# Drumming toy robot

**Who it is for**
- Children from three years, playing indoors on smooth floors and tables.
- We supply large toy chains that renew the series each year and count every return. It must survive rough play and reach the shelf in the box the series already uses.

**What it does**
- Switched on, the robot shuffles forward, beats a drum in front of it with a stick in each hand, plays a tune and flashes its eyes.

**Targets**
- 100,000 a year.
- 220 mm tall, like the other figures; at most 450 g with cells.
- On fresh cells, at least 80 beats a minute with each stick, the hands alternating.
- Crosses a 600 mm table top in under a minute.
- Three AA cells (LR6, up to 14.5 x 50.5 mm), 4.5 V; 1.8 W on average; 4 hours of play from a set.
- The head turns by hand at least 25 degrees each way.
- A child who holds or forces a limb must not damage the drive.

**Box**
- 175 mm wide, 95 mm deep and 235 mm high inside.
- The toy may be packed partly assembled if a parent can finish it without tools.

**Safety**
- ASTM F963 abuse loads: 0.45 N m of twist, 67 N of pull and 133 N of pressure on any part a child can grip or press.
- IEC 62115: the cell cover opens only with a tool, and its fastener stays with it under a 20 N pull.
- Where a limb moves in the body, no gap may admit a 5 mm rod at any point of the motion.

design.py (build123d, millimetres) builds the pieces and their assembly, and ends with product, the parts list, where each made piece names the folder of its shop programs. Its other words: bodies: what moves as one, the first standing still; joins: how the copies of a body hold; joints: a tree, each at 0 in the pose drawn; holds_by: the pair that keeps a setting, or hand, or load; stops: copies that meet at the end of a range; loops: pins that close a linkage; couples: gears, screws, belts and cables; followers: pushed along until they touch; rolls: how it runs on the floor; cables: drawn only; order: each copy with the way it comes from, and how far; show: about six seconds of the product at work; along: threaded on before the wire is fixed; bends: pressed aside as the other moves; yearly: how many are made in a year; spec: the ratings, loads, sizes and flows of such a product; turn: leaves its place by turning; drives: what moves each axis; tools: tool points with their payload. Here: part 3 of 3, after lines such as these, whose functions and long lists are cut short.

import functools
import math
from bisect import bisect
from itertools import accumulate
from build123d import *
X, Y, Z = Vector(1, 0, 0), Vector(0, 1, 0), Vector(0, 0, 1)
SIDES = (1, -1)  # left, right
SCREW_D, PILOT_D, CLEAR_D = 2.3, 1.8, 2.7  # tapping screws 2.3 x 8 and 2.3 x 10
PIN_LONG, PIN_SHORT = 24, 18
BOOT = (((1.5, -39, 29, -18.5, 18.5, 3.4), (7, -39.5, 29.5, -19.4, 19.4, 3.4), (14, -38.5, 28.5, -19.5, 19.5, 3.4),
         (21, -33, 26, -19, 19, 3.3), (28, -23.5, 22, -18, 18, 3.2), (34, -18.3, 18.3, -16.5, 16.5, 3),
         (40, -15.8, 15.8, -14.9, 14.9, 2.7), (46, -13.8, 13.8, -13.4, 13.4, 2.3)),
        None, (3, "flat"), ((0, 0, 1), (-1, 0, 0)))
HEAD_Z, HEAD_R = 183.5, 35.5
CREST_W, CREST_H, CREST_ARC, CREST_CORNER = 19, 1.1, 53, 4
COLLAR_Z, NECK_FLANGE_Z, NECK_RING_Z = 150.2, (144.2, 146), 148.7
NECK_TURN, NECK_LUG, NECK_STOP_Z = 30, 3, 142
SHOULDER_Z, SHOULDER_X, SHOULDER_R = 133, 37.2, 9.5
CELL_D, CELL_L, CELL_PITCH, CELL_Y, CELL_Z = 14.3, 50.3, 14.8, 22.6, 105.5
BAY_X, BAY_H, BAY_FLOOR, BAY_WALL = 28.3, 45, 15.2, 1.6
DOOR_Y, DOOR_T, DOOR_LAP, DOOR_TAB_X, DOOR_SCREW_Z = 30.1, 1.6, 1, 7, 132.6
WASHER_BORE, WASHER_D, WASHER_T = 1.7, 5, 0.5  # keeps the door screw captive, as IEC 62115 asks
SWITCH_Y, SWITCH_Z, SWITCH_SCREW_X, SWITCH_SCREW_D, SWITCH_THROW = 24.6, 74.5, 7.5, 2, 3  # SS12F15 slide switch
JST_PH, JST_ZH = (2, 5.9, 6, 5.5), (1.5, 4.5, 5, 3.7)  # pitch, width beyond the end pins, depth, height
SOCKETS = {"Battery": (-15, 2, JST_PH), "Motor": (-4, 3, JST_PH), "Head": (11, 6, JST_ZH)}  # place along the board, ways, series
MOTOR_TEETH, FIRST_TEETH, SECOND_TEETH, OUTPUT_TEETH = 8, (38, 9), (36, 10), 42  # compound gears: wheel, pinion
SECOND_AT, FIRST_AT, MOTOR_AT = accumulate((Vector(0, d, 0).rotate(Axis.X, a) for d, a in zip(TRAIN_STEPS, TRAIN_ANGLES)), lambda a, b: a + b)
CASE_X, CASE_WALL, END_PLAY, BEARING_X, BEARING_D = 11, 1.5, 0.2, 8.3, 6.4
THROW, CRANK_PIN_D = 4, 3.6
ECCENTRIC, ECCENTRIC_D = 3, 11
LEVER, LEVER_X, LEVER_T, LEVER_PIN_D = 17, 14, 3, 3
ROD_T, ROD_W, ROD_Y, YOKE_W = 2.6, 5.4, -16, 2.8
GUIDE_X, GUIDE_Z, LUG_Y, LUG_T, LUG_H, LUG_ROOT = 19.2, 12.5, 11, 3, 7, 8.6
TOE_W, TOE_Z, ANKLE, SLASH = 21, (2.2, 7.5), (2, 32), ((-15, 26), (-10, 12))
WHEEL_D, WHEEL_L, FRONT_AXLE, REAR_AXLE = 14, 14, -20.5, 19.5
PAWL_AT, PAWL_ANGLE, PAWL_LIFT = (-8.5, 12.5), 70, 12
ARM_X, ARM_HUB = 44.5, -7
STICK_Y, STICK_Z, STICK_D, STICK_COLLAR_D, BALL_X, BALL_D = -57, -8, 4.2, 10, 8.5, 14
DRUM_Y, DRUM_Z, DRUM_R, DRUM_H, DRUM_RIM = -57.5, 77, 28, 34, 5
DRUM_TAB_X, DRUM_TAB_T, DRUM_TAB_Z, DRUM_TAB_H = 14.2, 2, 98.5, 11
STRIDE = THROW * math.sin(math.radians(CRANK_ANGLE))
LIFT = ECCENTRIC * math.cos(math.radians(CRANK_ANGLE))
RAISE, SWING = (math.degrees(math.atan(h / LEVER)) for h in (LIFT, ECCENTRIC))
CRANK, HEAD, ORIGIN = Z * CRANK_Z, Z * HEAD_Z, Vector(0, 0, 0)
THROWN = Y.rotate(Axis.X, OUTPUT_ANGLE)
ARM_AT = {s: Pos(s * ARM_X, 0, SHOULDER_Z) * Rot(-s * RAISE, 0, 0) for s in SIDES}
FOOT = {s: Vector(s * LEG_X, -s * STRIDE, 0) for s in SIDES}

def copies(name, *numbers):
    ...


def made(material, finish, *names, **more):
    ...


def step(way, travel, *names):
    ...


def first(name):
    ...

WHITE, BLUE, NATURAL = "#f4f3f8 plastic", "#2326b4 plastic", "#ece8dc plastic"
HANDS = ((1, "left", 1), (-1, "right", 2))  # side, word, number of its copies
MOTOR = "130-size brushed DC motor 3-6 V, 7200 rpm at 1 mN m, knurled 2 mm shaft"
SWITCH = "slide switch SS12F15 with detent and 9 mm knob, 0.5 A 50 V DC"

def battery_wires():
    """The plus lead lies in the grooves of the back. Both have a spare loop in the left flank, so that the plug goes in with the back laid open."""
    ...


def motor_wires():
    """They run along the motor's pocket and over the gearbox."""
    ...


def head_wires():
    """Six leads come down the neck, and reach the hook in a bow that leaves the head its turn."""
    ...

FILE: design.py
def side_bodies(s, word, n):
    name = word.title()
    return {
        f"{word} leg": [f"Leg carrier-{n}", f"{name} boot outer-1", f"{name} boot inner-1", f"Sole-{n}", *copies("Axle", 3 * n - 2, 3 * n - 1, 3 * n), *copies("Boot screw", 2 * n - 1, 2 * n)],
        f"{word} toe wheel": [f"Ratchet wheel-{n}", *copies("Tyre", 2 * n - 1, 2 * n)],
        f"{word} heel wheel": [f"Wheel-{n}"],
        f"{word} pawl": [f"Pawl-{n}"],
        f"{word} push rod": [f"Push rod {word}-1"],
        f"{word} arm": [f"Shoulder shaft-{n}", f"{name} arm inner-1", f"{name} arm outer-1", f"Stick-{n}", f"Shoulder spring-{n}", f"Shoulder screw-{n}",
                        *copies("Arm screw", 2 * n - 1, 2 * n)],
    }


def side_joints(s, word, n):
    hinge = lambda name, y, z, **more: {"name": f"{word} {name}", "type": "hinge", "on": f"{word} leg", "moves": f"{word} {name}", "at": FOOT[s] + Vector(0, y, z), "axis": X, **more}
    return [
        {"name": f"{word} leg", "type": "slide", "on": "torso", "moves": f"{word} leg", "at": CRANK + Vector(s * GUIDE_X, -s * STRIDE, -GUIDE_Z), "axis": Y,
         "range": [s * STRIDE - THROW, s * STRIDE + THROW]},
        {"name": f"{word} push rod", "type": "slide", "on": "torso", "moves": f"{word} push rod", "at": CRANK + Vector(s * (CASE_X + ROD_T / 2), -LEVER, 20), "axis": Z,
         "range": [-s * LIFT - ECCENTRIC, -s * LIFT + ECCENTRIC]},
        {"name": f"{word} shoulder", "type": "hinge", "on": "torso", "moves": f"{word} arm", "at": [s * SHOULDER_X, 0, SHOULDER_Z], "axis": X,
         "range": [s * RAISE - SWING, s * RAISE + SWING]},
        hinge("toe wheel", FRONT_AXLE, WHEEL_D / 2), hinge("heel wheel", REAR_AXLE, WHEEL_D / 2), hinge("pawl", *PAWL_AT, range=[-PAWL_LIFT, 0]),
    ]


def side_loops(s, word, n):
    return [
        {"type": "slot", "between": [f"{word} leg", "crank"], "at": CRANK + (X * (GUIDE_X - 1.5) + THROWN * THROW) * s, "axis": X, "along": Z},
        {"type": "slot", "between": [f"{word} push rod", "crank"], "at": CRANK + (X * (CASE_X + 1.5) + THROWN * ECCENTRIC) * s, "axis": X, "along": Y},
        {"type": "slot", "between": [f"{word} arm", f"{word} push rod"], "at": [s * (LEVER_X + LEVER_T / 2), -LEVER, SHOULDER_Z + s * LIFT], "axis": X,
         "along": Y.rotate(Axis.X, -s * RAISE)},
    ]


def side_joins(s, word, n):
    return [[f"Crank-{n}", "Crankshaft-1", "press"], [f"Stick-{n}", f"{word.title()} arm inner-1", "stake"],
            [f"Chest panel {word}-1", "Torso front-1", "stake"], [f"Eye LED-{n}", "Visor-1", "glue"],
            *[[rod, f"Gearbox {word}-1", "press"] for rod in copies("Guide rod", 2 * n - 1, 2 * n)],
            *[[tyre, f"Ratchet wheel-{n}", "press"] for tyre in copies("Tyre", 2 * n - 1, 2 * n)]]


def side_groups(s, word, n):
    name, out = word.title(), X * s
    return [
        {"group": f"{word} toe wheel", "steps": [first(f"Ratchet wheel-{n}"), step(X, 10, f"Tyre-{2 * n - 1}"), step(-X, 10, f"Tyre-{2 * n}")]},
        {"group": f"{word} leg", "steps": [
            first(f"{name} boot outer-1"), step(-out, 30, *copies("Axle", 3 * n - 2, 3 * n - 1, 3 * n)), step(-out, 35, f"Sole-{n}", f"Wheel-{n}", f"@{word} toe wheel"),
            step(-out, 30, f"Pawl-{n}"), step(-out, 30, f"Leg carrier-{n}"), step(-out, 35, f"{name} boot inner-1"), step(-out, 30, *copies("Boot screw", 2 * n - 1, 2 * n))]},
        {"group": f"{word} arm", "steps": [
            first(f"{name} arm inner-1"), step(-out, 20, f"Stick-{n}"), step(-out, 30, f"Shoulder shaft-{n}"), step(out, 10, f"Shoulder spring-{n}"),
            step(out, 12, f"Shoulder screw-{n}"), step(out, 12, f"{name} arm outer-1"), step(-out, 16, *copies("Arm screw", 2 * n - 1, 2 * n))]},
    ]


product = {
    "name": "Drumming toy robot",
    "yearly": 100000,
    "pieces": {
        **made("ABS", WHITE, "Torso front", "Torso rear", "Battery door", "Head rear", "Left boot outer", "Left boot inner", "Right boot outer", "Right boot inner", "Sole",
               "Left arm inner", "Left arm outer", "Right arm inner", "Right arm outer", "Drum body", "Drum top"),
        **made("ABS", WHITE, "Head front", set=True),
        **made("ABS", BLUE, "Chest panel left", "Chest panel right", set=True),
        **made("ABS", BLUE, "Ear"),
        **made("ABS", "#2440e0 translucent plastic", "Visor"),
        **made("ABS", "#2a2c3c plastic", "Mouth"),
        **made("ABS", "#c9c9c4 plastic", "Gearbox right", "Gearbox left"),
        **made("acetal (POM)", NATURAL, "Motor pinion", "First gear", "Second gear", "Output gear", "Clutch dog", "Crank", "Push rod left", "Push rod right",
               "Shoulder shaft", "Ratchet wheel", "Pawl"),
        **made("acetal (POM)", WHITE, "Leg carrier"),
        **made("PP", WHITE, "Wheel"),
        **made("TPU", WHITE, "Stick", set=True),
        **made("TPE", "black rubber", "Tyre"),
        **made("steel DC01", "nickel", "Bridge contact", set=True),
        **made("steel DC01", "nickel", "End contact"),
        **made("stainless steel 304", "nickel", "Cell spring"),
        **made("spring steel", "steel", "Clutch spring", "Shoulder spring"),
        **made("cold-heading steel C10C", "nickel", "Crankshaft"),
        **made("cold-heading steel 23MnB4", "nickel", "Guide rod"),  # hardened and tempered, yield point 640 MPa
        **made("FR4", "green", "Sound board"),
        "Motor": {"bought": MOTOR, "finish": "zinc steel", "material": "steel", "grams": 16},
        "Motor shaft": {"bought": MOTOR, "finish": "steel", "material": "steel", "grams": 1},
        "Motor capacitor": {"bought": "ceramic disc capacitor 100 nF 50 V", "finish": "#d9822b plastic", "material": "ceramic", "grams": 0.2},
        "Slide switch": {"bought": SWITCH, "finish": "nickel", "material": "steel", "grams": 1},
        "Switch knob": {"bought": SWITCH, "finish": "black plastic", "material": "acetal (POM)", "grams": 0.1},
        "Speaker": {"bought": "speaker 28 mm 8 ohm 0.25 W", "finish": "black plastic", "material": "ABS", "grams": 5},
        "Eye LED": {"bought": "LED 5", "finish": "clear"},
        "AA cell": {"bought": "CELL AA", "grams": 23},
        "Neck O-ring": {"bought": "ORING 15.5x1.5"},
        "Gear pin": {"bought": f"ISO2338 2x{PIN_SHORT}"},
        "Axle": {"bought": f"ISO2338 2x{PIN_LONG}"},
        "Wire sleeve": {"bought": "PVC sleeve 5 x 0.4", "finish": "black plastic", "material": "PVC", "grams": 0.1},
        "Fuse": {"bought": "radial PTC resettable fuse 0.75 A 16 V", "finish": "#e0b32a plastic", "material": "epoxy", "grams": 0.3},
        **{f"{name} {kind}": {"bought": f"JST {'PH' if series == JST_PH else 'ZH'} {ways}-way {what}", "finish": NATURAL, "material": "PA6", "grams": 0.3}
           for name, (_, ways, series) in SOCKETS.items() for kind, what in (("socket", "side-entry socket"), ("plug", "plug with crimped contacts"))},
        **{f"{name} screw": {"bought": "TAPPING 2.3x8"} for name in ("Torso", "Head", "Gearbox", "Boot", "Arm")},
        "Shoulder screw": {"bought": "washer-head tapping screw 2.3 x 8, collar 8", "finish": "zinc steel", "material": "steel", "grams": 0.5,
                           "threads": [{"male": True, "d": SCREW_D, "pitch": -0.9, "from": [0, 0, 0], "to": [0, 0, -8]}]},
        "Switch screw": {"bought": "TAPPING 2x6"},
        "Door screw": {"bought": "TAPPING 2.3x10"},
        "Door washer": {"bought": f"nylon retaining washer {WASHER_BORE} x {WASHER_D} x {WASHER_T}", "finish": "white plastic", "material": "PA6", "grams": 0.01},
    },
    "bodies": {
        "torso": ["Torso front-1", "Torso rear-1"],
        "head": ["Head front-1", "Head rear-1", "Visor-1", "Mouth-1", "Speaker-1", "Neck O-ring-1", *copies("Ear", 1, 2), *copies("Eye LED", 1, 2), *copies("Head screw", 1, 2)],
        "switch knob": ["Switch knob-1"],
        "rotor": ["Motor shaft-1", "Motor pinion-1"],
        "first gear": ["First gear-1"],
        "second gear": ["Second gear-1"],
        "crank": ["Crankshaft-1", "Clutch dog-1", "Output gear-1", "Clutch spring-1", *copies("Crank", 1, 2)],
        **{name: parts for hand in HANDS for name, parts in side_bodies(*hand).items()},
    },
    "joins": [
        ["Motor pinion-1", "Motor shaft-1", "press"], ["Clutch dog-1", "Crankshaft-1", "press"],
        ["Motor capacitor-1", "Motor-1", "solder"], ["Head front-1", "Visor-1", "stake"], ["Head front-1", "Mouth-1", "stake"], ["Speaker-1", "Head rear-1", "glue"],
        ["Door washer-1", "Door screw-1", "press"], ["Drum top-1", "Drum body-1", "glue"], ["Drum body-1", "Torso front-1", "snap"],
        ["Cell spring-1", "End contact-1", "weld"], ["Cell spring-2", "Bridge contact-2", "weld"], ["Cell spring-3", "Bridge contact-1", "weld"],
        ["Fuse-1", "End contact-2", "solder"],
        *[join for name in SOCKETS for join in ([f"{name} socket-1", "Sound board-1", "solder"], [f"{name} plug-1", f"{name} socket-1", "press"])],
        *[join for hand in HANDS for join in side_joins(*hand)],
    ],
    "joints": [
        {"name": "crank", "type": "hinge", "on": "torso", "moves": "crank", "at": CRANK, "axis": X},
        *[{"name": name, "type": "hinge", "on": "torso", "moves": name, "at": CRANK + at, "axis": X}
          for name, at in (("second gear", SECOND_AT), ("first gear", FIRST_AT), ("rotor", MOTOR_AT))],
        *[joint for hand in HANDS for joint in side_joints(*hand)],
        {"name": "neck", "type": "hinge", "on": "torso", "moves": "head", "at": Z * NECK_RING_Z, "axis": Z, "range": [-NECK_TURN, NECK_TURN], "holds_by": ["Neck O-ring-1", "Torso rear-1"]},
        # Off at 0; at the end of its throw the knob stands over the wired outer pin
        {"name": "switch", "type": "slide", "on": "torso", "moves": "switch knob", "at": [0, SWITCH_Y, SWITCH_Z], "axis": X, "range": [0, SWITCH_THROW],
         "holds_by": ["Switch knob-1", "Slide switch-1"]},
    ],
    "stops": [*[{"joint": "neck", "at": s * NECK_TURN, "between": ["Head rear-1", "Torso rear-1"]} for s in SIDES],
              *[{"joint": "switch", "at": at, "between": ["Switch knob-1", "Slide switch-1"]} for at in (0, SWITCH_THROW)]],
    "loops": [loop for hand in HANDS for loop in side_loops(*hand)],
    "couples": [
        {"follows": "second gear", "drive": "crank", "ratio": -OUTPUT_TEETH / SECOND_TEETH[1], "between": ["Second gear-1", "Output gear-1"]},
        {"follows": "first gear", "drive": "second gear", "ratio": -SECOND_TEETH[0] / FIRST_TEETH[1], "between": ["First gear-1", "Second gear-1"]},
        {"follows": "rotor", "drive": "first gear", "ratio": -FIRST_TEETH[0] / MOTOR_TEETH, "between": ["Motor pinion-1", "First gear-1"]},
    ],
    # Each ball strikes the skin 1.8 mm before the end of the stroke, at 50 mm/s; its stick bends by the rest, with under 1 N
    "bends": [[stick, "Drum top-1"] for stick in copies("Stick", 1, 2)],
    "followers": [{"joint": f"{word} pawl", "between": [f"Pawl-{n}", f"Ratchet wheel-{n}"], "toward": 1} for _, word, n in HANDS],
    "rolls": {"along": -Y, "wheels": [row for _, word, n in HANDS for row in ([f"{word} toe wheel", f"Tyre-{2 * n}"], [f"{word} heel wheel", f"Wheel-{n}"])]},
    # 1 mN m at 7200 rpm through 80:1 at 70% gives 0.055 N m at 90 rpm; walking and drumming take 0.02, and the clutch slips at about 0.07.
    "drives": [{"joint": "crank", "by": ["Motor-1", "Motor shaft-1"], "rated": 0.055, "peak": 0.07, "speed": 540}],
    "tools": [{"on": f"Stick-{n}", "at": (ARM_AT[s] * Pos(s * (BALL_X - ARM_X), STICK_Y, STICK_Z)).position, "payload_kg": 0} for s, _, n in HANDS],
    # One rail: three AA cells in series, 4.5 V, 0.4 A running and 1 A as the motor starts. The resettable fuse is soldered on the plus contact,
    # so that it guards every lead. Plus goes on through the slide switch (red leads), minus straight (black lead), to the 2-way plug at J1.
    # The switch is the only stop, and it cuts everything. The three plugs are keyed and of three sizes; PH contacts bear 2 A, ZH contacts 1 A.
    # Motor: on the rail at J2 (3-way, the middle empty), with a diode across it on the board and 100 nF at its tags; red and black leads over the gearbox.
    # With all cells reversed, that diode holds the rail near zero until the fuse trips.
    # Speaker: the sound chip's output, through a BC817 and 10 ohms, at ways 1 and 3 of J3; yellow leads through the neck.
    # Eyes: one output of the sound chip each, through 100 ohms, at ways 4 and 6 of J3, back at 2 and 5; white and blue leads through the neck.
    "cables": [*battery_wires(), *motor_wires(), *head_wires()],
    "order": [
        {"group": "motor", "steps": [{"put": ["Motor-1", "Motor shaft-1"]}, step(X, 12, "Motor pinion-1")]},
        {"group": "clutch", "steps": [first("Crankshaft-1"), step(-X, 24, "Clutch spring-1"), step(-X, 18, "Output gear-1"), step(-X, 15, "Clutch dog-1")]},
        *[group for hand in HANDS for group in side_groups(*hand)],
        {"group": "drive", "steps": [
            first("Gearbox right-1"), step(X, 42, "@motor"), step(-X, 8, "Motor capacitor-1"), step(X, 25, *copies("Gear pin", 1, 2)), step(X, 32, "@clutch"),
            step(X, 25, "Second gear-1"), step(X, 22, "First gear-1"), step(X, 22, "Gearbox left-1"), step(X, 25, *copies("Gearbox screw", 1, 2, 3)),
            *[one for s, word, n in HANDS for one in (step(X * s, 18, f"Push rod {word}-1"), step(X * s, 18, f"Crank-{n}"), step(X * s, 25, f"@{word} leg"),
                                                      step(-Y, 36, *copies("Guide rod", 2 * n - 1, 2 * n)))]]},
        {"group": "back of head", "steps": [first("Head rear-1"), step(-Y, 45, "Speaker-1")]},
        {"group": "eyes", "steps": [first("Visor-1"), step(Y, 20, *copies("Eye LED", 1, 2))]},
        {"group": "head", "steps": [
            first("Head front-1"), step(Y, 45, "@eyes"), step(Y, 40, "Mouth-1"), step(Y, 22, *copies("Ear", 1, 2)), step(Y, 22, "@back of head"),
            step(Y, 50, *copies("Head screw", 1, 2)), step(-Z, 12, "Neck O-ring-1"), step(-Z, 14, "Wire sleeve-1")]},
        {"group": "minus contact", "steps": [first("End contact-1"), step(-X, 8, "Cell spring-1")]},
        {"group": "lower bridge", "steps": [first("Bridge contact-1"), step(-X, 8, "Cell spring-3")]},
        {"group": "upper bridge", "steps": [first("Bridge contact-2"), step(X, 8, "Cell spring-2")]},
        {"group": "board", "steps": [first("Sound board-1"), step(X, 8, *[f"{name} socket-1" for name in SOCKETS])]},
        {"group": "back", "steps": [
            first("Torso rear-1"), step(Y, 25, "End contact-2"), step(Y, 25, "@minus contact"), step(Y, 25, "@upper bridge"), step(Y, 25, "@lower bridge"),
            step(-Y, 25, "Fuse-1"), step(-Y, 45, "Slide switch-1", "Switch knob-1"), step(-Y, 42, *copies("Switch screw", 1, 2))]},
        {"group": "drum", "steps": [first("Drum body-1"), step(Z, 8, "Drum top-1")]},
        first("Torso front-1"), step(-Y, 20, "Chest panel left-1", "Chest panel right-1"), step(Y, 50, "@drive"),
        *[{"put": [f"@{word} arm"], "path": [[0, 4, 0], [0, 16, 0], [0, 0, 8], [s * 60, 0, 0]]} for s, word, _ in HANDS],
        # Each plug comes on the leads of drive, head or back, and the sleeve is on the head's leads before they are soldered
        step(Y, 55, "@head"), step(Y, 35, "@board"), step(Y, 15, *[f"{name} plug-1" for name in SOCKETS]),
        step(Y, 45, "@back"), step(Y, 45, *copies("Torso screw", 1, 2, 3, 4)),
        step(Y, 22, *copies("AA cell", 1, 2, 3)),
        # Screw and washer are put in the door first and come with it, the screw drawn back
        step(Y, 8, "Door washer-1"),
        {"put": ["Battery door-1"], "turn": {"at": [0, DOOR_Y, CELL_Z - BAY_H / 2 - DOOR_LAP], "axis": X, "angle": -15}, "from": [0, 0.5, 0.87], "travel": 25},
        step(Y, 10, "Door screw-1"),
        # In the box the arms are clicked down a step and the drum lies loose; the buyer lifts the arms and snaps it on
        step(-Y, 45, "@drum"),
    ],
    "show": [
        {"move": {"switch": SWITCH_THROW}, "light": True, "seconds": 0.4},
        {"move": {"crank": 2160, "roll": 6 * 4 * THROW}, "seconds": 4, "steady": True},
        {"move": {"neck": 25}, "seconds": 0.6}, {"move": {"neck": -25}, "seconds": 0.8}, {"move": {"neck": 0}, "seconds": 0.4},
    ],
    "spec": {
        "grams": 355, "size": [None, None, 220], "volts": 4.5, "watts": 1.8, "run_hours": 4,
        # The abuse loads of ASTM F963 for toys from three years: 0.45 N m of twist, 67 N of pull and 133 N of pressure.
        # A hand that is forced up or down clicks round at 3.5 N, and a stick that is pulled folds over until it lies along the pull.
        "loads": [*[{"joint": joint, "newton_metres": 0.45} for joint in ("neck", "left shoulder", "right shoulder")],
                  {"on": "Head rear-1", "newtons": 133, "way": -Z, "at": HEAD + Vector(0, 1, HEAD_R + CREST_H)},
                  {"on": "Drum body-1", "newtons": 67, "way": -Y, "at": [0, DRUM_Y - DRUM_R + 2, DRUM_TAB_Z]},
                  {"on": "Drum top-1", "newtons": 133, "way": -Z, "at": [0, DRUM_Y, DRUM_Z + DRUM_H - 1]},
                  {"on": "Stick-1", "newtons": 67, "way": -X, "at": (ARM_AT[1] * Pos(BALL_X - ARM_X, STICK_Y, STICK_Z)).position},
                  {"on": "Left boot outer-1", "newtons": 67, "way": Y, "at": FOOT[1] + Vector(1, BOOT[0][1][1], TOE_Z[1])}],
    },
}
